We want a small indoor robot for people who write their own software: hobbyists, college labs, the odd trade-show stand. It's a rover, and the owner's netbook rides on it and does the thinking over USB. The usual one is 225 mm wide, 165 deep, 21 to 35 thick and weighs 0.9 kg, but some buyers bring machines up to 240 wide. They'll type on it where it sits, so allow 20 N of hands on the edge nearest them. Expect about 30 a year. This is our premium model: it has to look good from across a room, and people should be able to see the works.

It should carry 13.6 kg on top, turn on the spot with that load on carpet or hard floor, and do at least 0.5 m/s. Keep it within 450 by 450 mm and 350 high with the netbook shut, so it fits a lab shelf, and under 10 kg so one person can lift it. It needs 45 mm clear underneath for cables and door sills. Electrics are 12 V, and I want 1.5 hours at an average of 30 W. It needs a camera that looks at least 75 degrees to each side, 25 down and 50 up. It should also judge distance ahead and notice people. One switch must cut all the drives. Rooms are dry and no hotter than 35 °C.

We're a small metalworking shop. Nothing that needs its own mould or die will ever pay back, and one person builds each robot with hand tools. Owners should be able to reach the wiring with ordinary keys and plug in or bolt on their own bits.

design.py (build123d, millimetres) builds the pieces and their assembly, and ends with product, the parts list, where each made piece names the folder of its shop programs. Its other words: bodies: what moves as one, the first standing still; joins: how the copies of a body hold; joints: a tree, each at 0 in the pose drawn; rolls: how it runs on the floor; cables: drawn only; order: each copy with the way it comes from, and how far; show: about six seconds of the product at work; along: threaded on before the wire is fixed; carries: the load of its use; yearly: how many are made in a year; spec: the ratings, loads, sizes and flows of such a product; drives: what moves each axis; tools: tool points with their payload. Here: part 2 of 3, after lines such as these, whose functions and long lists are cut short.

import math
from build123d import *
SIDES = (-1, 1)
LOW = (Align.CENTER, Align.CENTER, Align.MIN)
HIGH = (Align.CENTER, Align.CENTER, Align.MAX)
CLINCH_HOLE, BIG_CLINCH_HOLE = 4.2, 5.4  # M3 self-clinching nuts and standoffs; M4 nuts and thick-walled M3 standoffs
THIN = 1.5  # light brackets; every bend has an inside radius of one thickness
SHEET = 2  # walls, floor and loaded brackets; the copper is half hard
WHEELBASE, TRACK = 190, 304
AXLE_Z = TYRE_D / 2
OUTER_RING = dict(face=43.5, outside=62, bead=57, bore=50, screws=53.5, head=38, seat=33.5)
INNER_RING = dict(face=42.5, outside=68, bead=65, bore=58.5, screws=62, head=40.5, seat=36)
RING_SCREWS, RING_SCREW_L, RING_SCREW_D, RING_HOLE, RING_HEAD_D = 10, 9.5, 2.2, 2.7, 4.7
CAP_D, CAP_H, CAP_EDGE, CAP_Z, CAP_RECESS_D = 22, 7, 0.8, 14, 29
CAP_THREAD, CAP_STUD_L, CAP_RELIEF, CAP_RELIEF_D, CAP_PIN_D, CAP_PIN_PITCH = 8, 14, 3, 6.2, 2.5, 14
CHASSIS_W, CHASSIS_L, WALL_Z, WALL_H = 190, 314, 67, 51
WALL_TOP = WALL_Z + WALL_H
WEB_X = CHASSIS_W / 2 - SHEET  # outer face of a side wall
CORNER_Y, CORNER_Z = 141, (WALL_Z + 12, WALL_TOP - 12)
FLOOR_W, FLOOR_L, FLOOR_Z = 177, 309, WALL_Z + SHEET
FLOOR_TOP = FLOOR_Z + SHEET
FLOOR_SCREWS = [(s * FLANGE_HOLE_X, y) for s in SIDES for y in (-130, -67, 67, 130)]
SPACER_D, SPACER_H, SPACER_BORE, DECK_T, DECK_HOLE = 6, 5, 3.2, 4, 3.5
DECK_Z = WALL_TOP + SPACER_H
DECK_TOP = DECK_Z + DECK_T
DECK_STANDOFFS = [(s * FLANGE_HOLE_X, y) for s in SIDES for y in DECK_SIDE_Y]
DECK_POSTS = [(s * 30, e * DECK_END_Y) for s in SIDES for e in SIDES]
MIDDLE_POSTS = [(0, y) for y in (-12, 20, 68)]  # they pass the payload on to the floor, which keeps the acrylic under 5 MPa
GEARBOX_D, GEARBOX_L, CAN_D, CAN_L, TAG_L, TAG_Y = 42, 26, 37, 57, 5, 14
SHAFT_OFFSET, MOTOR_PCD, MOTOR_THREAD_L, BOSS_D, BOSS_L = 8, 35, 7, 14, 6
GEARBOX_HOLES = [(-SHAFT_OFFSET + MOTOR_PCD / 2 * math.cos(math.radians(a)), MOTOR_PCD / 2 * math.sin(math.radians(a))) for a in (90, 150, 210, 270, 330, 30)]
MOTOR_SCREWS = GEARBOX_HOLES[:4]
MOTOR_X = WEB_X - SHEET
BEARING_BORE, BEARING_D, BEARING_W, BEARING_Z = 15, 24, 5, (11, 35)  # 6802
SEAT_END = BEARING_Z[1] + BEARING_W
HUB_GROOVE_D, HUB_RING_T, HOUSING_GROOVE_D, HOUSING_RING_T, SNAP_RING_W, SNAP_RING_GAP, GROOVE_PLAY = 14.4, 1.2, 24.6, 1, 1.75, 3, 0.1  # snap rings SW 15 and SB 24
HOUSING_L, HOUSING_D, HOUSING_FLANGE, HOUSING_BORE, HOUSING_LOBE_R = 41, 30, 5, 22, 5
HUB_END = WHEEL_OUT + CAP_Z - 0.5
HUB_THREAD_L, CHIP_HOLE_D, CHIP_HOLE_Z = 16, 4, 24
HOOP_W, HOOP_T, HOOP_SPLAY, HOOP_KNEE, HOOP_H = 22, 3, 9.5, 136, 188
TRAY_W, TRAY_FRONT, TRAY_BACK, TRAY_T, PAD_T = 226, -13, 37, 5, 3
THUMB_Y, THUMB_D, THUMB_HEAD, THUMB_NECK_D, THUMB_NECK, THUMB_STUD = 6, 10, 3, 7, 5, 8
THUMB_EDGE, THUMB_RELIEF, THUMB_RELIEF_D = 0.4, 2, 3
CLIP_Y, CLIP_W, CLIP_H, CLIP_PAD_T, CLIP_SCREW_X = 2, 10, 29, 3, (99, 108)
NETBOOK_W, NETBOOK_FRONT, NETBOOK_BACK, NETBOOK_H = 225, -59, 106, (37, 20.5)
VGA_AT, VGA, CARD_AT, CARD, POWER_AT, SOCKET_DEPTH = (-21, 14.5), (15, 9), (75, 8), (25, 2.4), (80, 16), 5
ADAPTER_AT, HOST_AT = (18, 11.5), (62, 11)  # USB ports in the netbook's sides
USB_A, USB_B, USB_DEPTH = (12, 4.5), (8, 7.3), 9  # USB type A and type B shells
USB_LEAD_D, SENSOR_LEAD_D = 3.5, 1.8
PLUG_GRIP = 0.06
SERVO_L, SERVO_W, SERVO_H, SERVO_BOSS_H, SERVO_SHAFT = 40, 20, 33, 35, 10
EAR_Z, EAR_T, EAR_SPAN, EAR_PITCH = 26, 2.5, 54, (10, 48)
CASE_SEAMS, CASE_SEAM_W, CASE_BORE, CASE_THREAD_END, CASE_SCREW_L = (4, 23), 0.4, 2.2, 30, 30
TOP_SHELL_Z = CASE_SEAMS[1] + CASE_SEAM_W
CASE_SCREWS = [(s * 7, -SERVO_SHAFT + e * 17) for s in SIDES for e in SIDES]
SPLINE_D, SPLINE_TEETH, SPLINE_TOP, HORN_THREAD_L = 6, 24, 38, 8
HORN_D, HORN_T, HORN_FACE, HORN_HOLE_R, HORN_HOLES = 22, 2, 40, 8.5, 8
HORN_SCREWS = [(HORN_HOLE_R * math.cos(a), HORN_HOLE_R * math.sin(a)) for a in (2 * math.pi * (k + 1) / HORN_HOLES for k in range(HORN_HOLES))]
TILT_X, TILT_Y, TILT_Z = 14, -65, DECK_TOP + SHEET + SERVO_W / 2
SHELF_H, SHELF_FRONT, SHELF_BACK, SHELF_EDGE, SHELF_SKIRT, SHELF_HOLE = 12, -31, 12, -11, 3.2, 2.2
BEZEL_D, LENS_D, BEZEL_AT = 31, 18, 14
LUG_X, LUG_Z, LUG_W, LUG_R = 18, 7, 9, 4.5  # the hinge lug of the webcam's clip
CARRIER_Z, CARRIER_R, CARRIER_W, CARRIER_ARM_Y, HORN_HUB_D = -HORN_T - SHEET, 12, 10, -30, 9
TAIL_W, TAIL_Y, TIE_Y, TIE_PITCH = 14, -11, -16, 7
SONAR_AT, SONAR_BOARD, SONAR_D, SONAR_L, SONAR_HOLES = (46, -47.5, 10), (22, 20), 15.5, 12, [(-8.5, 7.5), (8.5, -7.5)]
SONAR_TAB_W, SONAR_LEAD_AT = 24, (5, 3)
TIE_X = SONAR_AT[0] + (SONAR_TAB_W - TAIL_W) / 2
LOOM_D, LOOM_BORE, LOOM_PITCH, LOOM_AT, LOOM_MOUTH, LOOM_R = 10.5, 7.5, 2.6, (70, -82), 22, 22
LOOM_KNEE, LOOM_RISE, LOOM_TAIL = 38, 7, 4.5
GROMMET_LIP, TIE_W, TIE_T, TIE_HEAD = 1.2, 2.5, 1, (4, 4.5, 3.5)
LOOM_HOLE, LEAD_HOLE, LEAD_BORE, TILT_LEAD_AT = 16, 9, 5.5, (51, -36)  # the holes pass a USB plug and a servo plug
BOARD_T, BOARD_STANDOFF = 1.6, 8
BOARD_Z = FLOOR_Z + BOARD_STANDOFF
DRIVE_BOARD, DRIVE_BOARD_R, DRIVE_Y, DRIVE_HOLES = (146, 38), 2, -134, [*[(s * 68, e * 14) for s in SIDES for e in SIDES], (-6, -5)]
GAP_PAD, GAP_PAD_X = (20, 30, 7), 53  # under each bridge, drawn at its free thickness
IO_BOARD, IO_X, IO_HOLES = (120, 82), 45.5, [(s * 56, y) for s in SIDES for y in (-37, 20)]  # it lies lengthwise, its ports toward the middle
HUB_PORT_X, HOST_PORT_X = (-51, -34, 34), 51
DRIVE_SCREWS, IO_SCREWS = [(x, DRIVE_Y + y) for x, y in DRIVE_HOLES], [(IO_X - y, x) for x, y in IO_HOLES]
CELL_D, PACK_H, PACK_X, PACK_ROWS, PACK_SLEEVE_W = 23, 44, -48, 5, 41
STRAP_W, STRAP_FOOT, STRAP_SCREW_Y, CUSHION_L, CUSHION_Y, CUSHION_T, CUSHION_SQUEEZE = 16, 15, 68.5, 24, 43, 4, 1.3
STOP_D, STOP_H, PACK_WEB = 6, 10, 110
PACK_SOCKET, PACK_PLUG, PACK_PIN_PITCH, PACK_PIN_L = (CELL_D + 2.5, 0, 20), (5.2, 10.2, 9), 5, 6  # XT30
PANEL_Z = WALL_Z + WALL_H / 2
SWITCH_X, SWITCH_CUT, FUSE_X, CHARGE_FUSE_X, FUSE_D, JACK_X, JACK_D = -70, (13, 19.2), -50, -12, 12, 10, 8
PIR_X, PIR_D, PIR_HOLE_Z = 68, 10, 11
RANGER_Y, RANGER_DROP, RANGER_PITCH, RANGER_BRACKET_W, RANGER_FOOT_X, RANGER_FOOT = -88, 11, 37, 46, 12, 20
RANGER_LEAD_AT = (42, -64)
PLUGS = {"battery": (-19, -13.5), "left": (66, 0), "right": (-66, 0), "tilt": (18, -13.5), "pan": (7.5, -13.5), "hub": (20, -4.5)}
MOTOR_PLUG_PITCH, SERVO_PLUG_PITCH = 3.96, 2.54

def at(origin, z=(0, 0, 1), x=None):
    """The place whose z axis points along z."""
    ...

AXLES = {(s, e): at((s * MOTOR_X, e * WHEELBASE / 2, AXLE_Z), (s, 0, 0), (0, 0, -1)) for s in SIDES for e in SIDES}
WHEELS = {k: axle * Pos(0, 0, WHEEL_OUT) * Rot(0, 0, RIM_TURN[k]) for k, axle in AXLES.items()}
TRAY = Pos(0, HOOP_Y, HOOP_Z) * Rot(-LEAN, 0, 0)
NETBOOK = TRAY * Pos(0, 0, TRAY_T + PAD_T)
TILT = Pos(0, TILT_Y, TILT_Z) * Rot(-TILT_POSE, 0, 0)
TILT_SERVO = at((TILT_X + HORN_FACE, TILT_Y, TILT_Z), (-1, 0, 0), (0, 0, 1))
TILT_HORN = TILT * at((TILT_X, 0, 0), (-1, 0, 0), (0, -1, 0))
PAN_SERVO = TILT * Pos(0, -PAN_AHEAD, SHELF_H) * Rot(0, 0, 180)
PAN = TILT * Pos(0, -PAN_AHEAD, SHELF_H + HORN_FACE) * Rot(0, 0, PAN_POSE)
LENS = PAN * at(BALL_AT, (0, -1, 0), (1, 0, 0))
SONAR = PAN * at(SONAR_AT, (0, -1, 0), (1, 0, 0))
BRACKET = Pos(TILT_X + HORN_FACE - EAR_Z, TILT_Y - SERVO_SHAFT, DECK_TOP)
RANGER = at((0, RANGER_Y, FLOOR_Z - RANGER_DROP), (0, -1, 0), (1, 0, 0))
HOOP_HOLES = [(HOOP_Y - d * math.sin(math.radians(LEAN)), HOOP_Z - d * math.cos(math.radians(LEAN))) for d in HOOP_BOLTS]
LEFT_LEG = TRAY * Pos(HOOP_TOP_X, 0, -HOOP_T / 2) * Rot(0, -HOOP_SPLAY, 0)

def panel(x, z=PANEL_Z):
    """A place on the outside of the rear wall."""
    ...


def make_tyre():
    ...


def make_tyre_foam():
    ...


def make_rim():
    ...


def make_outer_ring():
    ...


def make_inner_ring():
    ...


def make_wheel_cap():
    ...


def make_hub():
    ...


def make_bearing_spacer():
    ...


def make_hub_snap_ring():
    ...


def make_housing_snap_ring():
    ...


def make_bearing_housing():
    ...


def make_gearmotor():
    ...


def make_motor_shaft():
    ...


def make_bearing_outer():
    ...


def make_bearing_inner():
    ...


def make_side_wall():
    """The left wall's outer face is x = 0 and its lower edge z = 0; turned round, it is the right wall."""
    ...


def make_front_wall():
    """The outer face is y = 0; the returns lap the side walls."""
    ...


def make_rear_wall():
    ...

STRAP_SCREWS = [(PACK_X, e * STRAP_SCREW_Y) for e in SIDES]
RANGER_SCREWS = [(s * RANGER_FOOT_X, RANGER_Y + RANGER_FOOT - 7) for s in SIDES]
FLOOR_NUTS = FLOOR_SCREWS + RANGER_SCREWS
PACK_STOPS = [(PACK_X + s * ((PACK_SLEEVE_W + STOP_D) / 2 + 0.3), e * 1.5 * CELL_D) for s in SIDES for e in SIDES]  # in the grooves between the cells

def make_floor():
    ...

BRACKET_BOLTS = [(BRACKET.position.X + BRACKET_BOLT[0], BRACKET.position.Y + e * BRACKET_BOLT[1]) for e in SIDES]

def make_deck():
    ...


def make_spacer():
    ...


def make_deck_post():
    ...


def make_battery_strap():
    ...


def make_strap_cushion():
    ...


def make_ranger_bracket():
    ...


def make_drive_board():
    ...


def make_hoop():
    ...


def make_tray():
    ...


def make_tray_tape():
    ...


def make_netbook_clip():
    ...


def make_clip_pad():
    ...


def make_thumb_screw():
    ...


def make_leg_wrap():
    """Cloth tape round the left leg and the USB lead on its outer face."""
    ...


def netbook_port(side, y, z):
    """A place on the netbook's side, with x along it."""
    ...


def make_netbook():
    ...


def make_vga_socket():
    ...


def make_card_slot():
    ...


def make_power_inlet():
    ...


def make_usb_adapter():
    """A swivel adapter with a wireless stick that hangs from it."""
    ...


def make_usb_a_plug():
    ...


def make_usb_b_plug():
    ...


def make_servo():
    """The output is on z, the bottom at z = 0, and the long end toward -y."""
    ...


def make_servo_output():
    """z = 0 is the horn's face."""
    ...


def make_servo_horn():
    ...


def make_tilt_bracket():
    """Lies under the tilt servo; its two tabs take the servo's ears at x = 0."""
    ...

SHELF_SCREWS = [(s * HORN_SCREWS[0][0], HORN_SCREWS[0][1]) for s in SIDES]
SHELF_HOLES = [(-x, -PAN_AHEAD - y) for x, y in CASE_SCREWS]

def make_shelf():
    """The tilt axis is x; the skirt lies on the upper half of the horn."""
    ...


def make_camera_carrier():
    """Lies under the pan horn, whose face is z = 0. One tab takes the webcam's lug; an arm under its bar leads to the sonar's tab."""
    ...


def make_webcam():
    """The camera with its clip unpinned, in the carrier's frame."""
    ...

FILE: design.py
def make_lens_bezel():
    with BuildPart() as bezel:
        with BuildSketch(Plane.XZ) as section:
            Polygon((LENS_D / 2, BEZEL_AT), (BEZEL_D / 2, BEZEL_AT), (BEZEL_D / 2, BEZEL_AT + 1), (LENS_D / 2 + 1.5, BEZEL_AT + 4), (LENS_D / 2, BEZEL_AT + 4), align=None)
            fillet(section.vertices().group_by(Axis.Y)[-1], 0.6)
        revolve(axis=Axis.Z)
    return bezel.part


def make_lens():
    with BuildPart() as lens:
        with BuildSketch(Plane.XZ):
            with BuildLine():
                Polyline((1, BEZEL_AT + 2), (0, BEZEL_AT + 2), (0, BEZEL_AT), (LENS_D / 2, BEZEL_AT), (LENS_D / 2, BEZEL_AT + 3.2), (LENS_D / 2 - 2, BEZEL_AT + 3.2), (4, BEZEL_AT + 1))
                RadiusArc((4, BEZEL_AT + 1), (1, BEZEL_AT + 2), -7)
            make_face()
        revolve(axis=Axis.Z)
    return lens.part


def make_sonar_board():
    with BuildPart() as board:
        Box(*SONAR_BOARD, BOARD_T, align=LOW)
        with Locations(*SONAR_HOLES):
            Hole(3.1 / 2)
    return board.part


def make_sonar_transducer():
    with BuildPart() as can:
        Cylinder(SONAR_D / 2, SONAR_L, align=LOW)
        fillet(can.edges().sort_by(Axis.Z)[-1], 0.8)
        with BuildSketch(Plane.XY.offset(SONAR_L)):  # grille
            Circle(SONAR_D / 2 - 1.5)
            with GridLocations(1, 2.6, 1, 4):
                Rectangle(SONAR_D, 0.8, mode=Mode.SUBTRACT)
        extrude(amount=-1.5, mode=Mode.SUBTRACT)
    return can.part


def loom_path():
    """The conduit's middle line in its own upright plane, from under the deck to its mouth beside the pan servo."""
    with BuildLine(Plane.XZ) as path:
        FilletPolyline((0, -LOOM_TAIL), (0, LOOM_KNEE), (LOOM_MOUTH - LOOM_AT[0], LOOM_KNEE + LOOM_RISE), radius=LOOM_R)
    return path.wire()


def make_conduit():
    path = loom_path()
    ribs = [Plane(origin=path @ (s / path.length), z_dir=path % (s / path.length)) for s in (1 + k * LOOM_PITCH for k in range(int(path.length / LOOM_PITCH)))]
    with BuildPart() as conduit:
        with BuildSketch(Plane(origin=path @ 0, z_dir=path % 0)):
            Circle(LOOM_D / 2 - 0.8)
        sweep(path=path)
        with Locations(*ribs):
            Cylinder(LOOM_D / 2, LOOM_PITCH / 2)
        with BuildSketch(Plane(origin=path @ 0, z_dir=path % 0)):
            Circle(LOOM_BORE / 2)
        sweep(path=path, mode=Mode.SUBTRACT)
    return conduit.part


def grommet(hole, bore, t):
    with BuildPart() as ring:
        with Locations((0, 0, -GROMMET_LIP), (0, 0, t)):
            Cylinder(hole / 2 + 1, GROMMET_LIP, align=LOW)
        Cylinder(hole / 2 + 0.15, t, align=LOW)
        Hole(bore / 2)
    return ring.part


def make_deck_grommet():
    return grommet(LOOM_HOLE, LOOM_D - 0.3, DECK_T)


def make_servo_grommet():
    return grommet(LEAD_HOLE, LEAD_BORE, DECK_T)


def make_sheet_grommet():
    return grommet(LEAD_HOLE, LEAD_BORE, SHEET)


def make_cable_tie():
    """Through the carrier's two holes and over the sonar's lead."""
    w, h = TIE_PITCH - TIE_T, SHEET + SENSOR_LEAD_D
    with BuildPart() as tie:
        with BuildSketch(Plane.XZ):
            with Locations((0, h / 2)):
                RectangleRounded(w + 2 * TIE_T, h + 2 * TIE_T, TIE_T)
                Rectangle(w, h, mode=Mode.SUBTRACT)
        extrude(amount=TIE_W / 2, both=True)
        with Locations((TIE_PITCH / 2, 0, SHEET + 0.5)):
            Box(*TIE_HEAD, align=LOW)
    return tie.part


def make_conduit_tie():
    """Draws the conduit's tail shut under its grommet, so that it can't be pulled out."""
    with BuildPart() as tie:
        Cylinder(LOOM_D / 2 + TIE_T, TIE_W, align=HIGH)
        with Locations((-(LOOM_D + TIE_HEAD[0]) / 2, 0)):
            Box(*TIE_HEAD, align=HIGH)
        Hole(LOOM_D / 2)
    return tie.part


# ---- Bought electrics

def make_battery():
    """Ten sub-C cells, upright in two rows, in a shrink sleeve."""
    with BuildPart() as pack:
        with BuildSketch():
            with GridLocations(CELL_D, CELL_D, 2, PACK_ROWS):
                Circle(CELL_D / 2 - 0.05)
            Rectangle(PACK_SLEEVE_W, (PACK_ROWS - 1) * CELL_D)
            Rectangle(CELL_D, PACK_WEB)
        extrude(amount=PACK_H)
        with Locations(PACK_SOCKET):
            Box(PACK_PLUG[0] + 0.8, PACK_PLUG[1], 12, align=HIGH)
            Box(PACK_PLUG[0] - 1.2, PACK_PLUG[1] - 1.2, PACK_PIN_L, align=HIGH, mode=Mode.SUBTRACT)
    return pack.part


def make_battery_plug():
    w, l, h = PACK_PLUG
    with BuildPart() as plug:
        Box(w - 0.4, l, h, align=LOW)
        chamfer(plug.edges().filter_by(Axis.Z).group_by(Axis.Y)[0], 1.4)
        Box(w - 1.2 + PLUG_GRIP, l - 1.2, PACK_PIN_L - 0.5, align=HIGH)
        with GridLocations(1, PACK_PIN_PITCH, 1, 2):  # the leads run on through it as its pins
            Hole(1.3)
    return plug.part


def make_gap_pad():
    """Leads a bridge's heat from the drive board into the floor."""
    with BuildPart() as pad:
        Box(*GAP_PAD, align=LOW)
    return pad.part


def make_interface_board():
    with BuildPart() as board:
        with BuildSketch():
            RectangleRounded(*IO_BOARD, 3)
        extrude(amount=BOARD_T)
        with Locations(*IO_HOLES):
            Hole(3.2 / 2)
        with Locations(*[(s * 55, -9, BOARD_T) for s in SIDES]):  # terminals of eight inputs and eight outputs
            Box(7, 39, 9, align=LOW)
            with Locations((0, 0, 9)):
                with GridLocations(1, 3.8, 1, 10):
                    Hole(1.3, 2)
        with Locations((-38, -35, BOARD_T)):  # 12 V inlet
            Box(10, 8, 10, align=LOW)
    return board.part


def make_sensor_sockets():
    """Eight keyed three-pin sockets, for the analogue inputs."""
    with BuildPart() as sockets:
        Box(24, 28, 9, align=LOW)
        with Locations((0, 0, 9)):
            with GridLocations(11.5, 6.5, 2, 4):
                Box(9, 4, 3, align=HIGH, mode=Mode.SUBTRACT)
    return sockets.part


def make_interface_chip():
    with BuildPart() as chip:
        Box(11, 11, 1.5, align=LOW)
        chamfer(chip.faces().sort_by(Axis.Z)[-1].edges(), 0.4)
    return chip.part


def make_hub_socket():
    """Two type A ports, one over the other; the mouth is z = 0."""
    with BuildPart() as socket:
        with Locations((0, 8)):
            Box(14, 16, 15, align=HIGH)
        with Locations((0, 4.2), (0, 12.4)):
            Box(*USB_A, USB_DEPTH, align=HIGH, mode=Mode.SUBTRACT)
    return socket.part


def make_host_socket():
    with BuildPart() as socket:
        with Locations((0, 5.5)):
            Box(12, 11, 15, align=HIGH)
            Box(*USB_B, USB_DEPTH, align=HIGH, mode=Mode.SUBTRACT)
    return socket.part


def make_main_switch():
    w, h = SWITCH_CUT[0] - 0.2, SWITCH_CUT[1] - 0.2
    with BuildPart() as switch:
        Box(w + 2.2, h + 2, 2, align=LOW)
        Box(w, h, 13, align=HIGH)
        with BuildSketch(Plane.YZ):
            Polygon((-8, 2), (8, 2), (8, 5), (0, 3), (-8, 3), align=None)  # rocker
            for e in SIDES:  # latches
                Polygon(*[(e * h / 2, -SHEET), (e * h / 2, -9), (e * (h / 2 + 0.5), -SHEET)][::e], align=None)
        extrude(amount=4.5, both=True)
        with Locations(*[(0, e * 4, -13) for e in SIDES]):
            Box(4.8, 0.8, 7, align=HIGH)
    return switch.part


def make_fuse_holder():
    with BuildPart() as holder:
        Cylinder(FUSE_D / 2 + 1.5, 2, align=LOW)
        Cylinder(FUSE_D / 2 - 0.5, 7, align=LOW)
        Cylinder(FUSE_D / 2, 9, align=HIGH)
        Cylinder(FUSE_D / 2 - 1, 22, align=HIGH)
        with Locations((0, 0, 7)):
            Box(1.2, FUSE_D, 3, mode=Mode.SUBTRACT)
        with Locations(*[(0, e * 3, -22) for e in SIDES]):
            Box(4, 0.8, 5, align=HIGH)
    return holder.part


def make_charge_socket():
    with BuildPart() as socket:
        Cylinder(5, 2, align=LOW)
        Cylinder(JACK_D / 2, 8, align=HIGH)
        Cylinder(3.25, 13, align=HIGH)
        with Locations((0, 0, 2)):
            Hole(2.85, 9)
        with Locations((0, 0, -7)):
            Cylinder(1, 7, align=LOW)
    return socket.part


def make_motion_sensor():
    """z = 0 is the face of its board."""
    with BuildPart() as sensor:
        Box(22, 2 * PIR_HOLE_Z + 8, BOARD_T, align=HIGH)
        with Locations(*[(0, e * PIR_HOLE_Z) for e in SIDES]):
            Hole(3.2 / 2)
        Cylinder(PIR_D / 2 - 0.2, 13, align=LOW)
        fillet(sensor.edges().sort_by(Axis.Z)[-1], 4)
        with Locations((0, 0, -BOARD_T)):
            Box(10, 5, 7, align=HIGH)
    return sensor.part


def make_ranger():
    """Infrared ranger with two 3.2 holes, 37 apart; it looks along z."""
    with BuildPart() as ranger:
        with BuildSketch():
            SlotOverall(RANGER_PITCH + 7.5, 7.5)
            with GridLocations(RANGER_PITCH, 1, 2, 1):
                Circle(3.2 / 2, mode=Mode.SUBTRACT)
        extrude(amount=THIN)
        Box(29.5, 13, 7, align=LOW)
        Box(29.5, 8.5, 13, align=LOW)
        with Locations((-10, 0, 13), (9, 0, 13)):
            Hole(3, 1)
    return ranger.part


# ---- Standard parts

def screw(d, length, head_d, head_h, key, dome):
    """A screw with a hexagon socket of size key, or a cross recess if key is 0; its head is rounded by dome."""
    with BuildPart() as part:
        Cylinder(head_d / 2, head_h, align=LOW)
        fillet(part.edges().sort_by(Axis.Z)[-1], dome)
        Cylinder(d / 2, length, align=HIGH)
        chamfer(part.edges().sort_by(Axis.Z)[0], d / 8)
        with BuildSketch(Plane.XY.offset(head_h)):
            if key:
                RegularPolygon(key / 2, 6, major_radius=False)
            else:
                Rectangle(head_d / 2, d / 4)
                Rectangle(d / 4, head_d / 2)
        extrude(amount=-head_h * 0.55, mode=Mode.SUBTRACT)
    return part.part


def nut(d, flats, h):
    with BuildPart() as part:
        with BuildSketch():
            RegularPolygon(flats / 2, 6, major_radius=False)
        extrude(amount=h)
        Hole(d / 2)
    return part.part


def sleeve(bore, d, h):
    with BuildPart() as part:
        Cylinder(d / 2, h, align=LOW)
        Hole(bore / 2)
    return part.part


def clinch_nut(d, hole, body_d, body_h):
    with BuildPart() as part:
        Cylinder(body_d / 2, body_h, align=LOW)
        Cylinder(hole / 2, 0.9, align=HIGH)
        Hole(d / 2)
    return part.part


UP, DOWN = Rot(0, 0, 0), Rot(180, 0, 0)
WASHER_T, DECK_SCREW_L = 0.5, 10
REAR_PIR = [panel(PIR_X, PANEL_Z + e * PIR_HOLE_Z) for e in SIDES]
CORNERS = [at((s * CHASSIS_W / 2, e * CORNER_Y, z), (s, 0, 0)) for s in SIDES for e in SIDES for z in CORNER_Z]
FEET = [at((s * (WEB_X + HOOP_T), y, z), (s, 0, 0)) for s in SIDES for y, z in HOOP_HOLES]
EARS = [TILT_SERVO * Pos(s * EAR_PITCH[0] / 2, e * EAR_PITCH[1] / 2 - SERVO_SHAFT, EAR_Z) for s in SIDES for e in SIDES]
CLIPS = [TRAY * Pos(0, CLIP_Y, 0) * Rot(0, 0, turn) for turn in (180, 0)]
IO = Pos(IO_X, 0, BOARD_Z) * Rot(0, 0, 90)
IO_TOP = IO * Pos(0, 0, BOARD_T)
HUB_PORTS = [IO_TOP * at((x, IO_BOARD[1] / 2, 0), (0, 1, 0), (-1, 0, 0)) for x in HUB_PORT_X]
HOST_PORT = IO_TOP * at((HOST_PORT_X, IO_BOARD[1] / 2, 0), (0, 1, 0), (-1, 0, 0))
PACK_PLUG_AT = Pos(PACK_X, 0, FLOOR_TOP) * Pos(PACK_SOCKET)
SENSOR_SOCKETS = IO_TOP * Pos(32, -16, 0)


def ring_screws(wheel):
    """The places of a wheel's outer, then its inner, bead screws."""
    return [wheel * side * Rot(0, 0, k * 360 / RING_SCREWS) * Pos(ring["screws"], 0, ring["head"]) for side, ring in ((UP, OUTER_RING), (DOWN, INNER_RING)) for k in range(RING_SCREWS)]


if __name__ == "__main__":
    tyre, foam, rim, outer_ring, inner_ring, cap = make_tyre(), make_tyre_foam(), make_rim(), make_outer_ring(), make_inner_ring(), make_wheel_cap()
    hub, housing, motor, shaft, bearing_outer, bearing_inner = make_hub(), make_bearing_housing(), make_gearmotor(), make_motor_shaft(), make_bearing_outer(), make_bearing_inner()
    bearing_spacer, hub_ring, housing_ring, fuse_holder = make_bearing_spacer(), make_hub_snap_ring(), make_housing_snap_ring(), make_fuse_holder()
    side_wall, spacer, post, strap, cushion = make_side_wall(), make_spacer(), make_deck_post(), make_battery_strap(), make_strap_cushion()
    clip, clip_pad, thumb_screw = make_netbook_clip(), make_clip_pad(), make_thumb_screw()
    servo, output, horn = make_servo(), make_servo_output(), make_servo_horn()
    hub_socket, chip, usb_a_plug, gap_pad = make_hub_socket(), make_interface_chip(), make_usb_a_plug(), make_gap_pad()
    m3x6, m3x8, m3x10, m3x16 = (screw(3, length, 5.7, 1.65, 2, 1.4) for length in (6, 8, 10, 16))
    deck_screw, m3x12 = (screw(3, length, 5.5, 3, 2.5, 0.3) for length in (DECK_SCREW_L, 12))
    m2x4, m2x6, case_screw = (screw(2, length, 4, 1.6, 0, 0.8) for length in (4, 6, CASE_SCREW_L))
    m25x8, m25x12 = (screw(2.5, length, 5, 2.1, 0, 1) for length in (8, 12))
    m4x8, m4x12, tapping = screw(4, 8, 7.6, 2.2, 2.5, 1.9), screw(4, 12, 7, 4, 3, 0.4), screw(RING_SCREW_D, RING_SCREW_L, 4.2, 1.8, 0, 0.7)
    m3_clinch, m4_clinch, washer, sheet_grommet = clinch_nut(3, CLINCH_HOLE, 6.3, 1.5), clinch_nut(4, BIG_CLINCH_HOLE, 7.9, 2), sleeve(3.2, 7, WASHER_T), make_sheet_grommet()
    standoff, deck_standoff, stop = sleeve(3, CLINCH_HOLE, BOARD_STANDOFF), sleeve(3, BIG_CLINCH_HOLE, SHEET + SPACER_H), sleeve(3, STOP_D, STOP_H)
    m2_nut, m25_nut, m3_nut, m3_lock_nut, fuse_nut = nut(2, 4, 1.6), nut(2.5, 5, 2), nut(3, 5.5, 2.4), nut(3, 5.5, 4), nut(FUSE_D, 15, 3)
    axles, wheels = AXLES.values(), WHEELS.values()
    assembly = Compound(children=[
        Pos(0, 0, FLOOR_Z) * make_floor(),  # Floor-1
        *[Pos(s * WEB_X, 0, WALL_Z) * Rot(0, 0, 90 - 90 * s) * side_wall for s in SIDES],  # Side wall
        Pos(0, -CHASSIS_L / 2, WALL_Z) * make_front_wall(),  # Front wall-1
        Pos(0, CHASSIS_L / 2, WALL_Z) * Rot(0, 0, 180) * make_rear_wall(),  # Rear wall-1
        *[Pos(x, y, FLOOR_TOP) * m3_clinch for x, y in FLOOR_NUTS],  # Floor nut
        *[Pos(x, y, FLOOR_Z) * DOWN * m3_clinch for x, y in STRAP_SCREWS],  # Strap nut
        *[Pos(x, y, FLOOR_Z) * standoff for x, y in DRIVE_SCREWS + IO_SCREWS],  # Board standoff
        *[Pos(x, y, FLOOR_TOP) * stop for x, y in PACK_STOPS],  # Battery stop
        *[Pos(x, y, FLOOR_Z) * DOWN * m3x8 for x, y in PACK_STOPS],  # Stop screw
        *[Pos(x, y, WALL_TOP - SHEET) * deck_standoff for x, y in DECK_STANDOFFS],  # Deck standoff
        *[c * Pos(0, 0, -2 * SHEET) * DOWN * m3_clinch for c in CORNERS],  # Corner nut
        *[Pos(x, y, WALL_Z) * DOWN * m3x6 for x, y in FLOOR_SCREWS],  # Floor screw
        *[c * m3x6 for c in CORNERS],  # Corner screw
        *[Pos(x, y, FLOOR_TOP) * post for x, y in DECK_POSTS + MIDDLE_POSTS],  # Deck post
        *[Pos(x, y, FLOOR_Z) * DOWN * m3x12 for x, y in DECK_POSTS + MIDDLE_POSTS],  # Post screw
        Pos(0, 0, DECK_Z) * make_deck(),  # Deck-1
        *[Pos(x, y, DECK_TOP) * washer for x, y in DECK_STANDOFFS + DECK_POSTS],  # Deck washer
        *[Pos(x, y, DECK_TOP + WASHER_T) * deck_screw for x, y in DECK_STANDOFFS + DECK_POSTS],  # Deck screw
        *[a * motor for a in axles],  # Gearmotor
        *[a * shaft for a in axles],  # Motor shaft
        *[a * Pos(0, 0, SHEET) * housing for a in axles],  # Bearing housing
        *[a * Pos(x, y, SHEET + HOUSING_FLANGE) * m4x12 for a in axles for x, y in MOTOR_SCREWS],  # Motor screw
        *[a * Pos(0, 0, z) * bearing_outer for a in axles for z in BEARING_Z],  # Bearing outer ring
        *[a * Pos(0, 0, z) * bearing_inner for a in axles for z in BEARING_Z],  # Bearing inner ring
        *[a * Pos(0, 0, BEARING_Z[0] + BEARING_W) * bearing_spacer for a in axles],  # Bearing spacer
        *[a * Pos(0, 0, BEARING_Z[0] - HUB_RING_T) * hub_ring for a in axles],  # Hub snap ring
        *[a * Pos(0, 0, SEAT_END) * housing_ring for a in axles],  # Housing snap ring
        *[a * hub for a in axles],  # Hub
        *[w * rim for w in wheels],  # Rim
        *[w * foam for w in wheels],  # Tyre foam
        *[w * tyre for w in wheels],  # Tyre
        *[w * outer_ring for w in wheels],  # Outer bead ring
        *[w * DOWN * inner_ring for w in wheels],  # Inner bead ring
        *[p * tapping for w in wheels for p in ring_screws(w)],  # Bead screw
        *[w * Pos(0, 0, CAP_Z) * cap for w in wheels],  # Wheel cap
        Pos(PACK_X, 0, FLOOR_TOP) * make_battery(),  # Battery-1
        PACK_PLUG_AT * make_battery_plug(),  # Battery plug-1
        Pos(PACK_X, 0, FLOOR_TOP) * strap,  # Battery strap-1
        *[Pos(PACK_X, e * CUSHION_Y, FLOOR_TOP + PACK_H - CUSHION_SQUEEZE) * cushion for e in SIDES],  # Strap cushion
        *[Pos(x, y, FLOOR_TOP + SHEET) * m3x6 for x, y in STRAP_SCREWS],  # Strap screw
        *[Pos(s * GAP_PAD_X, DRIVE_Y, FLOOR_TOP) * gap_pad for s in SIDES],  # Thermal pad
        Pos(0, DRIVE_Y, BOARD_Z) * make_drive_board(),  # Drive board-1
        IO * make_interface_board(),  # Interface board-1
        SENSOR_SOCKETS * make_sensor_sockets(),  # Sensor sockets-1
        *[IO_TOP * Pos(x, y) * chip for x, y in ((-22, -12), (-14, 18), (14, 18))],  # Interface chip
        *[p * hub_socket for p in HUB_PORTS],  # Hub socket
        HOST_PORT * make_host_socket(),  # Host socket-1
        *[Pos(x, y, BOARD_Z + BOARD_T) * m3x6 for x, y in DRIVE_SCREWS + IO_SCREWS],  # Board screw
        *[p * usb_a_plug for p in (HUB_PORTS[0] * Pos(0, 12.4), HUB_PORTS[1] * Pos(0, 12.4), NETBOOK * netbook_port(1, *HOST_AT))],  # USB A plug
        HOST_PORT * Pos(0, 5.5) * make_usb_b_plug(),  # USB B plug-1
        panel(SWITCH_X) * make_main_switch(),  # Main switch-1
        panel(FUSE_X) * fuse_holder,  # Fuse holder-1
        panel(CHARGE_FUSE_X) * fuse_holder,  # Charge fuse holder-1
        *[panel(x) * Pos(0, 0, -SHEET) * DOWN * fuse_nut for x in (FUSE_X, CHARGE_FUSE_X)],  # Fuse holder nut
        panel(JACK_X) * make_charge_socket(),  # Charge socket-1
        panel(JACK_X) * Pos(0, 0, -SHEET) * DOWN * nut(JACK_D, 11, 2),  # Charge socket nut-1
        *[p * Pos(0, 0, -SHEET) * DOWN * spacer for p in REAR_PIR],  # Spacer
        panel(PIR_X) * Pos(0, 0, -SHEET - SPACER_H) * make_motion_sensor(),  # Motion sensor-1
        *[p * m3x12 for p in REAR_PIR],  # Motion sensor screw
        *[p * Pos(0, 0, -SHEET - SPACER_H - BOARD_T) * DOWN * m3_nut for p in REAR_PIR],  # Motion sensor nut
        Pos(0, RANGER_Y, FLOOR_Z) * make_ranger_bracket(),  # Ranger bracket-1
        *[Pos(x, y, FLOOR_Z - SHEET) * DOWN * m3x6 for x, y in RANGER_SCREWS],  # Ranger bracket screw
        RANGER * make_ranger(),  # Infrared ranger-1
        *[RANGER * Pos(s * RANGER_PITCH / 2, 0, THIN) * m3x8 for s in SIDES],  # Ranger screw
        *[RANGER * Pos(s * RANGER_PITCH / 2, 0, -SHEET) * DOWN * m3_lock_nut for s in SIDES],  # Ranger nut
        Pos(*RANGER_LEAD_AT, FLOOR_Z) * sheet_grommet,  # Floor grommet-1
        TRAY * make_hoop(),  # Hoop-1
        *[f * m4x8 for f in FEET],  # Hoop screw
        *[f * Pos(0, 0, -HOOP_T - SHEET) * DOWN * m4_clinch for f in FEET],  # Hoop nut
        LEFT_LEG * make_leg_wrap(),  # Leg wrap-1
        TRAY * make_tray(),  # Tray-1
        *[TRAY * Pos(0, e * THUMB_Y, -HOOP_T) * DOWN * thumb_screw for e in SIDES],  # Thumb screw
        TRAY * Pos(0, 0, TRAY_T) * make_tray_tape(),  # Tray tape-1
        *[c * clip for c in CLIPS],  # Netbook clip
        *[c * at((TRAY_W / 2 + THIN, 0, CLIP_H - 7), (-1, 0, 0), (0, 0, 1)) * clip_pad for c in CLIPS],  # Clip pad
        *[c * Pos(x, 0, -THIN) * DOWN * m3x6 for c in CLIPS for x in CLIP_SCREW_X],  # Clip screw
        NETBOOK * make_netbook(),  # Netbook-1
        NETBOOK * netbook_port(-1, *VGA_AT) * make_vga_socket(),  # Netbook video socket-1
        NETBOOK * netbook_port(-1, *CARD_AT) * make_card_slot(),  # Netbook card slot-1
        NETBOOK * at((POWER_AT[0], NETBOOK_FRONT, POWER_AT[1]), (0, -1, 0)) * make_power_inlet(),  # Netbook power inlet-1
        NETBOOK * netbook_port(-1, *ADAPTER_AT) * make_usb_adapter(),  # USB adapter-1
        BRACKET * make_tilt_bracket(),  # Tilt bracket-1
        *[Pos(x, y, DECK_TOP + SHEET) * m3x12 for x, y in BRACKET_BOLTS],  # Bracket screw
        *[Pos(x, y, DECK_Z) * DOWN * washer for x, y in BRACKET_BOLTS],  # Bracket washer
        *[Pos(x, y, DECK_Z - WASHER_T) * DOWN * m3_lock_nut for x, y in BRACKET_BOLTS],  # Bracket nut
        *[p * servo for p in (TILT_SERVO, PAN_SERVO)],  # Servo
        *[p * output for p in (TILT_HORN, PAN)],  # Servo output
        *[p * horn for p in (TILT_HORN, PAN)],  # Servo horn
        *[p * Pos(0, 0, -0.5) * m25x8 for p in (TILT_HORN, PAN)],  # Horn screw
        *[p * Pos(0, 0, EAR_T) * m3x10 for p in EARS],  # Ear screw
        *[p * Pos(0, 0, -SHEET) * DOWN * m3_lock_nut for p in EARS],  # Ear nut
        TILT * make_shelf(),  # Shelf-1
        *[TILT * at((TILT_X - SHEET, y, z), (-1, 0, 0)) * m2x6 for y, z in SHELF_SCREWS],  # Shelf screw
        *[TILT * at((TILT_X + HORN_T, y, z), (1, 0, 0)) * m2_nut for y, z in SHELF_SCREWS],  # Shelf nut
        *[TILT * Pos(x, y, SHELF_H - SHEET) * DOWN * case_screw for x, y in SHELF_HOLES],  # Servo case screw
        PAN * make_camera_carrier(),  # Camera carrier-1
        *[PAN * Pos(x, y) * m2x4 for x, y in HORN_SCREWS[::2]],  # Carrier screw
        PAN * make_webcam(),  # Webcam-1
        LENS * make_lens_bezel(),  # Lens bezel-1
        LENS * make_lens(),  # Lens-1
        PAN * at((LUG_X + SHEET, 0, LUG_Z), (1, 0, 0)) * m3x16,  # Webcam screw-1
        PAN * at((LUG_X - LUG_W, 0, LUG_Z), (-1, 0, 0)) * m3_lock_nut,  # Webcam nut-1
        SONAR * make_sonar_board(),  # Sonar board-1
        SONAR * Pos(0, 0, BOARD_T) * make_sonar_transducer(),  # Sonar transducer-1
        *[SONAR * Pos(x, y, BOARD_T) * m25x12 for x, y in SONAR_HOLES],  # Sonar screw
        *[SONAR * Pos(x, y) * DOWN * spacer for x, y in SONAR_HOLES],  # Spacer
        *[SONAR * Pos(x, y, -SPACER_H - SHEET) * DOWN * m25_nut for x, y in SONAR_HOLES],  # Sonar nut
        SONAR * Pos(*SONAR_LEAD_AT, -SPACER_H - SHEET) * sheet_grommet,  # Sonar grommet-1
        PAN * Pos(TIE_X, TIE_Y, CARRIER_Z) * make_cable_tie(),  # Cable tie-1
        Pos(*TILT_LEAD_AT, DECK_Z) * make_servo_grommet(),  # Servo grommet-1
        Pos(*LOOM_AT, DECK_Z) * make_deck_grommet(),  # Deck grommet-1
        Pos(*LOOM_AT, DECK_Z) * make_conduit(),  # Conduit-1
        Pos(*LOOM_AT, DECK_Z - GROMMET_LIP) * make_conduit_tie(),  # Conduit tie-1
    ])


def made(folder, material, finish, *threads):
    return {"folder": folder, "material": material, "finish": finish, **({"threads": list(threads)} if threads else {})}


def bought(name, finish, material, grams, *threads):
    return {"bought": name, "finish": finish, "material": material, "grams": grams, **({"threads": list(threads)} if threads else {})}


def standard(name, finish, *pieces):
    return {piece: {"bought": name, "finish": finish} for piece in pieces}


def thread(d, pitch, start, end, male=False):
    return {"male": male, "d": d, "pitch": pitch, "from": list(start), "to": list(end)}


GEARMOTOR = "DC gear motor 42 mm, 555 can, 12 V, 102:1, 70 rpm, 8 mm keyed shaft, 2.4 N m and 2.6 A rated, 15 A at stall"
WHEEL = "one-fifth-scale beadlock wheel, 24 mm hexagon, sold assembled with 170 mm road tyre and foam"
DECK_SCREW = f"socket cap screw M3 x {DECK_SCREW_L} with captive nylon washer"
SERVO = "standard hobby servo 5 V, 180 degrees of travel, 0.4 N m and 0.8 A at stall"
NETBOOK_UNIT = "7 inch netbook with its own battery, supplied by the owner"
WEBCAM = "autofocus USB webcam 5 V 1 W"
SONAR_UNIT = "ultrasonic range sensor module 5 V, analogue output"
INTERFACE = "USB interface board 8/8/8 with six-port powered hub, 12 V 6 W"
BLACK, DARK, STEEL, BLACKENED = "black plastic", "#26262a plastic", "stainless steel", "blackened steel"
COPPER, PAINTED = "copper", "black paint"

PIECES = {
    "Floor": made("floor", "aluminium 5052-H32", "aluminium"),
    "Side wall": made("side_wall", "copper", COPPER),
    "Front wall": made("front_wall", "copper", COPPER),
    "Rear wall": made("rear_wall", "copper", COPPER),
    "Deck": made("deck", "acrylic", "clear"),
    "Spacer": made("spacer", "aluminium 6061-T6", "aluminium"),
    "Deck post": made("deck_post", "aluminium 6061-T6", "aluminium"),
    "Bearing housing": made("bearing_housing", "aluminium 6061-T6", "aluminium"),
    "Bearing spacer": made("bearing_spacer", "aluminium 6061-T6", "aluminium"),
    "Hub": made("hub", "aluminium 6061-T6", "aluminium", thread(CAP_THREAD, 1.25, (0, 0, HUB_END), (0, 0, HUB_END - HUB_THREAD_L))),
    "Wheel cap": made("wheel_cap", "aluminium 6061-T6", "#4a4448 paint", thread(CAP_THREAD, 1.25, (0, 0, -CAP_RELIEF), (0, 0, -CAP_STUD_L), True)),
    "Battery strap": made("battery_strap", "aluminium 5052-H32", "aluminium"),
    "Strap cushion": made("strap_cushion", "foam", "black rubber"),
    "Ranger bracket": made("ranger_bracket", "aluminium 5052-H32", PAINTED),
    "Drive board": made("drive_board", "FR4", "green plastic"),
    "Hoop": made("hoop", "copper", COPPER),
    "Tray": made("tray", "aluminium 6061-T6", "aluminium", *[thread(4, 0.7, (0, e * THUMB_Y, 0), (0, e * THUMB_Y, TRAY_T)) for e in SIDES]),
    "Thumb screw": made("thumb_screw", "brass C360", "nickel", thread(4, 0.7, (0, 0, -THUMB_RELIEF), (0, 0, -THUMB_STUD), True)),
    "Netbook clip": made("netbook_clip", "aluminium 5052-H32", PAINTED),
    "Clip pad": made("clip_pad", "foam", "black rubber"),
    "Tilt bracket": made("tilt_bracket", "aluminium 5052-H32", PAINTED),
    "Shelf": made("shelf", "copper", COPPER),
    "Camera carrier": made("camera_carrier", "aluminium 5052-H32", PAINTED),
    "Rim": bought(WHEEL, "#2c3036 plastic", "PA6", 145),
    "Outer bead ring": bought(WHEEL, "#9a9ea4 plastic", "PA6", 20),
    "Inner bead ring": bought(WHEEL, "#34363c plastic", "PA6", 20),
    "Tyre": bought(WHEEL, "black rubber", "rubber NR", 150),
    "Tyre foam": bought(WHEEL, "dark grey plastic", "foam", 90),
    "Bead screw": bought(WHEEL, BLACKENED, "steel", 0.3),
    "Gearmotor": bought(GEARMOTOR, "zinc steel", "steel", 390, *[thread(4, 0.7, (x, y, 0), (x, y, -MOTOR_THREAD_L)) for x, y in GEARBOX_HOLES]),
    "Motor shaft": bought(GEARMOTOR, "steel", "steel", 14),
    "Hub snap ring": bought("snap ring for shafts, SW 15", BLACKENED, "spring steel", 0.8) | {"flexible": True},
    "Housing snap ring": bought("snap ring for bores, SB 24", BLACKENED, "spring steel", 0.9) | {"flexible": True},

    "Deck standoff": bought(f"self-clinching standoff M3 x {SHEET + SPACER_H}, {BIG_CLINCH_HOLE} mm barrel, tapped through", "zinc steel", "steel", 1, thread(3, 0.5, (0, 0, 0), (0, 0, SHEET + SPACER_H))),
    "Deck screw": bought(DECK_SCREW, STEEL, "stainless steel 304", 1, thread(3, 0.5, (0, 0, 0), (0, 0, -DECK_SCREW_L), True)),
    "Deck washer": bought(DECK_SCREW, "white plastic", "PA6", 0.02),
    "Servo": bought(SERVO, DARK, "ABS", 41, *[thread(2, 0.4, (x, y, TOP_SHELL_Z), (x, y, CASE_THREAD_END)) for x, y in CASE_SCREWS]),
    "Servo case screw": bought(f"long pan head screw M2 x {CASE_SCREW_L}, cross recess", STEEL, "stainless steel 304", 0.7, thread(2, 0.4, (0, 0, 0), (0, 0, -CASE_SCREW_L), True)),
    "Servo output": bought(SERVO, "white plastic", "PA6", 1, thread(2.5, 0.45, (0, 0, SPLINE_TOP - HORN_FACE), (0, 0, SPLINE_TOP - HORN_FACE - HORN_THREAD_L))),
    "Servo horn": bought("round servo horn 22 mm, 24 teeth", "white plastic", "PA6", 1),
    "Netbook": bought(NETBOOK_UNIT, "#f2f0ee plastic", "ABS", 895),
    "Netbook video socket": bought(NETBOOK_UNIT, BLACK, "ABS", 3),
    "Netbook card slot": bought(NETBOOK_UNIT, BLACK, "ABS", 0.5),
    "Netbook power inlet": bought(NETBOOK_UNIT, BLACK, "ABS", 0.2),
    "USB adapter": bought("USB swivel adapter with wireless stick", BLACK, "ABS", 16),
    "USB A plug": bought("USB type A plug, moulded on its lead", BLACK, "PVC", 5),
    "USB B plug": bought("USB type B plug, moulded on its lead", BLACK, "PVC", 5),
    "Webcam": bought(WEBCAM, BLACK, "ABS", 62),
    "Lens bezel": bought(WEBCAM, "#e6e8ec paint", "ABS", 2),
    "Lens": bought(WEBCAM, "#1c1c22 paint", "glass", 2),
    "Sonar board": bought(SONAR_UNIT, "#1d3a30 plastic", "FR4", 2),
    "Sonar transducer": bought(SONAR_UNIT, BLACK, "ABS", 2.5),
    "Infrared ranger": bought("infrared distance sensor 100 to 800 mm, 5 V", BLACK, "ABS", 4),
    "Motion sensor": bought("passive infrared motion sensor module 5 V", "white plastic", "FR4", 6),
    "Interface board": bought(INTERFACE, "green plastic", "FR4", 62),
    "Sensor sockets": bought(INTERFACE, BLACK, "PA6", 6),
    "Interface chip": bought(INTERFACE, BLACK, "bakelite", 0.5),
    "Hub socket": bought(INTERFACE, "steel", "steel", 5),
    "Host socket": bought(INTERFACE, "steel", "steel", 4),
    "Battery": bought("NiMH battery pack 12 V 4.2 Ah, ten sub-C cells, with thermal cut-out and XT30 socket", "#27539b plastic", "PVC", 690),
    "Battery plug": bought("XT30 plug, keyed, 15 A", "yellow plastic", "PA6", 1),
    "Battery stop": bought(f"round nylon standoff M3 x {STOP_H}, tapped through", "white plastic", "PA6", 0.3, thread(3, 0.5, (0, 0, 0), (0, 0, STOP_H))),
    "Thermal pad": bought("thermal gap pad {} x {} x {}, ultra soft, insulating, 3 W/mK, self-adhesive on one side".format(*GAP_PAD), "grey rubber", "silicone", 12),
    "Main switch": bought("snap-in rocker switch 12 V 16 A", BLACK, "PA6", 5),
    **{holder: bought(f"panel fuse holder 5 x 20, 16 A, with {fuse} fuse", BLACK, "PA6", 7, thread(FUSE_D, 1, (0, 0, 0), (0, 0, -9), True)) for holder, fuse in (("Fuse holder", "12.5 A slow"), ("Charge fuse holder", "2 A quick"))},
    "Fuse holder nut": bought("panel nut M12 x 1", BLACK, "PA6", 0.5, thread(FUSE_D, 1, (0, 0, 0), (0, 0, 3))),
    "Charge socket": {"bought": "JACK 5.5x2.1"},
    "Charge socket nut": bought("panel nut M8 x 1", "nickel", "brass", 1, thread(JACK_D, 1, (0, 0, 0), (0, 0, 2))),
    "Tray tape": bought("self-adhesive hook-and-loop tape 50 mm, mated pair", "black rubber", "fabric", 12),
    "Leg wrap": bought("black cloth harness tape", "black rubber", "fabric", 4),
    "Conduit": bought("corrugated conduit 10 mm, split", BLACK, "PP", 3),
    "Deck grommet": bought(f"split rubber grommet for a {LOOM_HOLE} mm hole in {DECK_T} mm", "black rubber", "rubber", 0.8),
    "Servo grommet": bought(f"split rubber grommet for a {LEAD_HOLE} mm hole in {DECK_T} mm", "black rubber", "rubber", 0.4),
    "Floor grommet": bought(f"split rubber grommet for a {LEAD_HOLE} mm hole", "black rubber", "rubber", 0.3),
    "Sonar grommet": bought(f"split rubber grommet for a {LEAD_HOLE} mm hole", "black rubber", "rubber", 0.3),
    **{tie: bought(f"cable tie {TIE_W} mm", BLACK, "PA6", 0.1) | {"flexible": True} for tie in ("Cable tie", "Conduit tie")},
    **standard("BEARING 6802", "steel", "Bearing outer ring", "Bearing inner ring"),
    **standard("CLINCH M3", "zinc steel", "Floor nut", "Strap nut", "Corner nut"),
    **standard("CLINCH M4", "zinc steel", "Hoop nut"),
    **standard(f"STANDOFF M3x{BOARD_STANDOFF}", "zinc steel", "Board standoff"),
    **standard("ISO7380 M3x6", STEEL, "Floor screw", "Corner screw", "Strap screw", "Board screw", "Ranger bracket screw", "Clip screw"),
    **standard("ISO7380 M3x8", STEEL, "Ranger screw", "Stop screw"),
    **standard("ISO7380 M3x16", BLACKENED, "Webcam screw"),
    **standard("ISO7380 M3x10", BLACKENED, "Ear screw"),
    **standard("ISO4762 M3x12", STEEL, "Post screw", "Motion sensor screw"),
    **standard("ISO4762 M4x12", STEEL, "Motor screw"),
    **standard("ISO4762 M3x12", BLACKENED, "Bracket screw"),
    **standard("ISO7380 M4x8", STEEL, "Hoop screw"),
    **standard("ISO7045 M2x4", BLACKENED, "Carrier screw"),
    **standard("ISO7045 M2x6", BLACKENED, "Shelf screw"),
    **standard("ISO7045 M2.5x12", BLACKENED, "Sonar screw"),
    **standard("ISO7045 M2.5x8", BLACKENED, "Horn screw"),
    **standard("ISO4032 M2", STEEL, "Shelf nut"),
    **standard("ISO4032 M2.5", BLACKENED, "Sonar nut"),
    **standard("ISO4032 M3", STEEL, "Motion sensor nut"),
    **standard("ISO10511 M3", STEEL, "Bracket nut", "Ranger nut"),
    **standard("ISO10511 M3", BLACKENED, "Ear nut", "Webcam nut"),
    **standard("NYLON M3", "white plastic", "Bracket washer"),
}


def copies(piece, first, count=1):
    return [f"{piece}-{n}" for n in range(first, first + count)]


def put(names, way=None, travel=20):
    """A step of the order: names come from way."""
    return {"put": names, **({"from": list(way), "travel": travel} if way else {})}


def moved(names, *path):
    return {"put": names, "path": [list(move) for move in path]}


def way(frame, x, y, z):
    """A direction of frame, in the product."""
    return tuple((frame * Pos(x, y, z)).position - frame.position)


def spot(frame, x=0, y=0, z=0):
    return tuple((frame * Pos(x, y, z)).position)


ABOVE, BELOW, AHEAD, BEHIND, LEFT, RIGHT = (0, 0, 1), (0, 0, -1), (0, -1, 0), (0, 1, 0), (1, 0, 0), (-1, 0, 0)
CORNER_NAMES = {(-1, -1): "front right", (-1, 1): "rear right", (1, -1): "front left", (1, 1): "rear left"}
NUMBERED = [(n, s, e, CORNER_NAMES[s, e]) for n, (s, e) in enumerate(AXLES, 1)]
WHEEL_PARTS = {n: [f"{piece}-{n}" for piece in ("Rim", "Tyre foam", "Tyre", "Outer bead ring", "Inner bead ring")] + copies("Bead screw", 2 * RING_SCREWS * (n - 1) + 1, 2 * RING_SCREWS) for n, *_ in NUMBERED}
SPINDLE_PIECES = ("Motor shaft", "Hub", "Bearing spacer", "Hub snap ring", "Wheel cap")
WEBCAM_PARTS, SONAR_PARTS = ["Webcam-1", "Lens bezel-1", "Lens-1"], ["Sonar board-1", "Sonar transducer-1"]
NETBOOK_PARTS = ["Netbook-1", "Netbook video socket-1", "Netbook card slot-1", "Netbook power inlet-1"]
INTERFACE_PARTS = ["Interface board-1", "Sensor sockets-1", *copies("Interface chip", 1, 3), *copies("Hub socket", 1, 3), "Host socket-1"]
BOARD_SCREWS = len(DRIVE_SCREWS + IO_SCREWS)
FLOOR_INSERTS = copies("Strap nut", 1, 2) + copies("Board standoff", 1, BOARD_SCREWS)

BODIES = {
    "frame": ["Floor-1"],
    **{name: [f"{piece}-{n}" for piece in SPINDLE_PIECES] + copies("Bearing inner ring", 2 * n - 1, 2) + WHEEL_PARTS[n] for n, s, e, name in NUMBERED},
    "shelf": ["Servo output-1", "Servo horn-1", "Horn screw-1", "Shelf-1", *copies("Shelf screw", 1, 2), *copies("Shelf nut", 1, 2), "Servo-2", *copies("Servo case screw", 1, 4)],
    "camera": ["Servo output-2", "Servo horn-2", "Horn screw-2", "Camera carrier-1", *copies("Carrier screw", 1, 4), *WEBCAM_PARTS, "Webcam screw-1", "Webcam nut-1", *SONAR_PARTS, *copies("Sonar screw", 1, 2),
               *copies("Spacer", 3, 2), *copies("Sonar nut", 1, 2), "Sonar grommet-1", "Cable tie-1"],
}

JOINS = [
    # Self-clinching: the sheet flows into a groove in the shank
    *[[name, "Floor-1", "press"] for name in copies("Floor nut", 1, len(FLOOR_NUTS)) + FLOOR_INSERTS],
    *[[name, f"Side wall-{n}", "press"] for n in (1, 2) for name in copies("Deck standoff", 6 * n - 5, 6) + copies("Corner nut", 4 * n - 3, 4) + copies("Hoop nut", 2 * n - 1, 2)],
    # The bearing makers' light fits, between a shoulder and a snap ring
    *[[ring, f"Bearing housing-{n}", "press"] for n in range(1, 5) for ring in copies("Bearing outer ring", 2 * n - 1, 2)],
    *[[ring, f"Hub-{n}", "press"] for n in range(1, 5) for ring in copies("Bearing inner ring", 2 * n - 1, 2)],
    *[[f"{ring}-{n}", f"{seat}-{n}", "snap"] for n in range(1, 5) for ring, seat in (("Hub snap ring", "Hub"), ("Housing snap ring", "Bearing housing"))],
    # Self-adhesive foam and tape
    *[[f"Strap cushion-{n}", "Battery strap-1", "glue"] for n in (1, 2)],
    *[[f"Clip pad-{n}", f"Netbook clip-{n}", "glue"] for n in (1, 2)],
    *[[f"Thermal pad-{n}", "Floor-1", "glue"] for n in (1, 2)],
    ["Tray tape-1", "Tray-1", "glue"], ["Tray tape-1", "Netbook-1", "glue"],  # hooks on the tray and loops on the netbook, which peels off; one piece
    ["Leg wrap-1", "Hoop-1", "glue"], ["Cable tie-1", "Camera carrier-1", "tie"], ["Conduit tie-1", "Conduit-1", "tie"],
    *[[name, "Interface board-1", "solder"] for name in INTERFACE_PARTS[1:]],
    ["Main switch-1", "Rear wall-1", "snap"],
    # A grommet is held by its lips as well
    ["Conduit-1", "Deck grommet-1", "press"], ["Deck grommet-1", "Deck-1", "press"], ["Servo grommet-1", "Deck-1", "press"], ["Floor grommet-1", "Floor-1", "press"], ["Sonar grommet-1", "Camera carrier-1", "press"],
    # Plugs are held by spring contacts and pull out by hand
    ["USB adapter-1", "Netbook-1", "press"], ["USB A plug-3", "Netbook-1", "press"], ["Battery plug-1", "Battery-1", "press"],
    ["USB A plug-1", "Hub socket-1", "press"], ["USB A plug-2", "Hub socket-2", "press"], ["USB B plug-1", "Host socket-1", "press"],
]


def drive_steps(n, s):
    """Bearings and spacer go on the hub, and then into the housing, on the bench; that set slides on the motor's keyed shaft.
    The housing's snap ring can't pass the hexagon: it goes on the shank first, and is squeezed into its groove once the housing is on."""
    out, back = (s, 0, 0), (-s, 0, 0)
    inboard, outboard = ([f"Bearing outer ring-{k}", f"Bearing inner ring-{k}"] for k in (2 * n - 1, 2 * n))
    return [put([f"Gearmotor-{n}", f"Motor shaft-{n}"], back, 45),
            {"group": f"spindle {n}", "steps": [put([f"Hub-{n}"]), put([f"Housing snap ring-{n}"], back, 35), put(outboard, back, 35), put([f"Bearing spacer-{n}"], back, 30), put(inboard, back, 15), put([f"Hub snap ring-{n}"], back, 10),
                                                put([f"Bearing housing-{n}"], back, 40)]},
            put([f"@spindle {n}"], out, 30), put(copies("Motor screw", 4 * n - 3, 4), out, 85)]


def wall_steps(n, s):
    """A side wall takes its two drives on the bench, since opposed motors end 6 apart."""
    return [{"group": f"wall {n}", "steps": [put([f"Side wall-{n}"]), moved(copies("Deck standoff", 6 * n - 5, 6), (0, 0, -9), (-s * 25, 0, 0)),
                                             put(copies("Corner nut", 4 * n - 3, 4) + copies("Hoop nut", 2 * n - 1, 2), (-s, 0, 0), 25), *drive_steps(2 * n - 1, s), *drive_steps(2 * n, s)]},
            put([f"@wall {n}"], (s, 0, 0), 100)]


HEAD_UP, HEAD_DOWN, CAMERA_AHEAD, TRAY_UP, TRAY_DOWN = way(TILT, 0, 0, 1), way(TILT, 0, 0, -1), way(PAN, 0, -1, 0), way(TRAY, 0, 0, 1), way(TRAY, 0, 0, -1)
UNPLUG, DECK_LIFT = ((-10, 0, 0), (0, 0, 55)), 150
ORDER = [
    put(["Floor-1"]), put(copies("Floor nut", 1, len(FLOOR_NUTS)), ABOVE), put(FLOOR_INSERTS, BELOW), put(["Floor grommet-1"], ABOVE),
    put(copies("Battery stop", 1, 4), ABOVE), put(copies("Stop screw", 1, 4), BELOW),
    *wall_steps(1, -1), *wall_steps(2, 1), put(copies("Floor screw", 1, 8), BELOW),
    {"group": "rear panel", "steps": [
        put(["Rear wall-1"]), put(["Main switch-1", "Fuse holder-1", "Charge fuse holder-1", "Charge socket-1"], BEHIND, 35), put([*copies("Fuse holder nut", 1, 2), "Charge socket nut-1"], AHEAD, 35),
        put(copies("Motion sensor screw", 1, 2), BEHIND), put(copies("Spacer", 1, 2), AHEAD, 30), put(["Motion sensor-1"], AHEAD, 30), put(copies("Motion sensor nut", 1, 2), AHEAD, 30)]},
    put(["@rear panel"], BEHIND, 40), put(copies("Thermal pad", 1, 2), ABOVE, 60), moved(["Drive board-1"], (0, 0, 2), (0, -60, 0)), put(["Front wall-1"], AHEAD, 30), put(copies("Corner screw", 1, 4), RIGHT), put(copies("Corner screw", 5, 4), LEFT),
    {"group": "ranger", "steps": [put(["Ranger bracket-1"]), put(["Infrared ranger-1"], AHEAD), put(copies("Ranger screw", 1, 2), AHEAD), put(copies("Ranger nut", 1, 2), BEHIND, 25)]},
    put(["@ranger"], BELOW), put(copies("Ranger bracket screw", 1, 2), BELOW, 30),
    moved(INTERFACE_PARTS, (0, 0, 1), (-13, 0, 0), (0, 0, 60)), put(copies("Board screw", 1, BOARD_SCREWS), ABOVE, 60),
    put(copies("Deck post", 1, len(DECK_POSTS + MIDDLE_POSTS)), ABOVE, 60), put(copies("Post screw", 1, len(DECK_POSTS + MIDDLE_POSTS)), BELOW),
    put(["Battery-1"], ABOVE, 60), put(["Battery plug-1"], ABOVE, 50),
    {"group": "strap", "steps": [put(["Battery strap-1"]), put(copies("Strap cushion", 1, 2), BELOW, 50)]}, put(["@strap"], ABOVE, 60), put(copies("Strap screw", 1, 2), ABOVE, 60),
    moved(["USB A plug-1", "USB B plug-1"], *UNPLUG),
    {"group": "deck", "steps": [
        put(["Deck-1"]), put(["Deck grommet-1", "Servo grommet-1"], ABOVE), put(["Conduit-1"], ABOVE), {"put": ["Conduit tie-1"], "in_place": "tied"},
        {"group": "tilt drive", "steps": [put(["Tilt bracket-1"]), put(["Servo-1", "Servo output-1"], ABOVE, 30), put(copies("Ear screw", 1, 4), RIGHT), put(copies("Ear nut", 1, 4), LEFT, 30)]},
        moved(["@tilt drive"], (0, 0, 1), (-60, 0, 0), (0, 0, 40)), put(copies("Bracket screw", 1, 2), ABOVE), put(copies("Bracket washer", 1, 2), BELOW), put(copies("Bracket nut", 1, 2), BELOW),
        {"group": "head", "steps": [
            put(["Shelf-1"]), put(["Servo horn-1"], LEFT), put(copies("Shelf screw", 1, 2), RIGHT, 35), put(copies("Shelf nut", 1, 2), LEFT),
            put(["Servo-2", "Servo output-2"], HEAD_UP), put(copies("Servo case screw", 1, 4), HEAD_DOWN, 40),
            {"group": "carrier", "steps": [put(["Camera carrier-1"]), put(["Servo horn-2"], HEAD_UP), put(copies("Carrier screw", 1, 4), HEAD_UP),
                                           put(["Sonar grommet-1"], CAMERA_AHEAD), put(copies("Spacer", 3, 2), CAMERA_AHEAD), put(SONAR_PARTS, CAMERA_AHEAD),
                                           put(copies("Sonar screw", 1, 2), CAMERA_AHEAD), put(copies("Sonar nut", 1, 2), way(PAN, 0, 1, 0), 30), {"put": ["Cable tie-1"], "in_place": "tied"}]},
            put(["@carrier"], HEAD_UP), put(["Horn screw-2"], HEAD_UP), put(WEBCAM_PARTS, HEAD_UP, 40),
            put(["Webcam screw-1"], way(PAN, 1, 0, 0), 50), moved(["Webcam nut-1"], way(PAN, -6, 0, 0), way(PAN, 0, 30, 0))]},
        put(["@head"], RIGHT, 110), put(["Horn screw-1"], RIGHT, 40)]},
    # The head's leads are plugged in while the deck is held over the open chassis. The hoop goes on after it, screwed from outside, and comes off first for service.
    moved(["USB A plug-2"], *UNPLUG), put(["@deck"], ABOVE, DECK_LIFT), put(copies("Deck screw", 1, 16) + copies("Deck washer", 1, 16), ABOVE),
    put(["Hoop-1"], TRAY_UP, 60), put(copies("Hoop screw", 1, 2), RIGHT), put(copies("Hoop screw", 3, 2), LEFT),
    {"put": ["Leg wrap-1"], "in_place": "wound"},
    {"group": "tray", "steps": [
        put(["Tray-1"]), put(["Tray tape-1"], TRAY_UP),
        *[step for n in (1, 2) for step in (put([f"Netbook clip-{n}"], TRAY_DOWN, 40), put([f"Clip pad-{n}"], TRAY_UP))], put(copies("Clip screw", 1, 4), TRAY_DOWN)]},
    put(["@tray"], TRAY_UP), put(copies("Thumb screw", 1, 2), TRAY_DOWN),
    *[step for n, s, e, name in NUMBERED for step in (put(WHEEL_PARTS[n], (s, 0, 0), 70), put([f"Wheel cap-{n}"], (s, 0, 0), 50))],
    put(NETBOOK_PARTS, TRAY_UP, 40), put(["USB adapter-1"], RIGHT), put(["USB A plug-3"], LEFT),
]


def lead(d, finish, start, end, *points):
    """A cable through points, which leaves along start and arrives along end. A point is (x, y, z) on the frame, or (body, (x, y, z))."""
    held = [p if isinstance(p[0], str) else ("frame", p) for p in points]
    line = [Vector(p) for _, p in held]
    ways = [Vector(start), *((b - a).normalized() + (c - b).normalized() for a, b, c in zip(line, line[1:], line[2:])), Vector(end)]
    return {"d": d, "finish": finish, "through": [[body, list(p), list(w.normalized())] for (body, _), p, w in zip(held, line, ways)]}


def pin(plug, dx=0, dy=0, up=0):
    """A pin of one of the drive board's plugs, or the place up above it."""
    return (PLUGS[plug][0] + dx, DRIVE_Y + PLUGS[plug][1] + dy, BOARD_Z + BOARD_T + up)


def motor_leads(n, s, e, name):
    leads = []
    for k, finish in zip(SIDES, (RED, BLACK_WIRE)):
        x, y, z = s * (MOTOR_X - GEARBOX_L - CAN_L - TAG_L + 1.5), e * WHEELBASE / 2 + k * TAG_Y, AXLE_Z + SHAFT_OFFSET + 1.5
        plug, dy = name.split()[1], (s * k + e / 2) * MOTOR_PLUG_PITCH
        lane = s * (6.5 + k)
        run = [(s * 53, DRIVE_Y + dy, 107), (s * 12, -123 + 2 * k, 110 + k), (x, y - 7, 108 + k)] if e < 0 else [(s * 54, DRIVE_Y + dy + 4, 112), (s * 16, -112 + 2 * k, 119), (lane, -80, 119), (lane, -50, 119), (lane, 30, 119), (lane, 60, 118 + k), (x, y - 6, 110 + k)]
        leads.append(lead(1.6, finish, ABOVE, BELOW, pin(plug, 0, dy), pin(plug, 0, dy, 17), *run, (x, y, z)))
    return leads


def through_conduit(dx, dy):
    """Points along the conduit's bore from its mouth to under the deck, off its middle by dx and dy."""
    path = Pos(*LOOM_AT, DECK_Z) * loom_path()
    return [tuple(path @ u + Vector(0, dy, 0) + Vector(0, 1, 0).cross(path % u) * dx) for u in (1, 0.8, 0.62, 0.5, 0.38, 0.2, 0)]


def on(body, frame, *points):
    return [(body, spot(frame, *p)) for p in points]
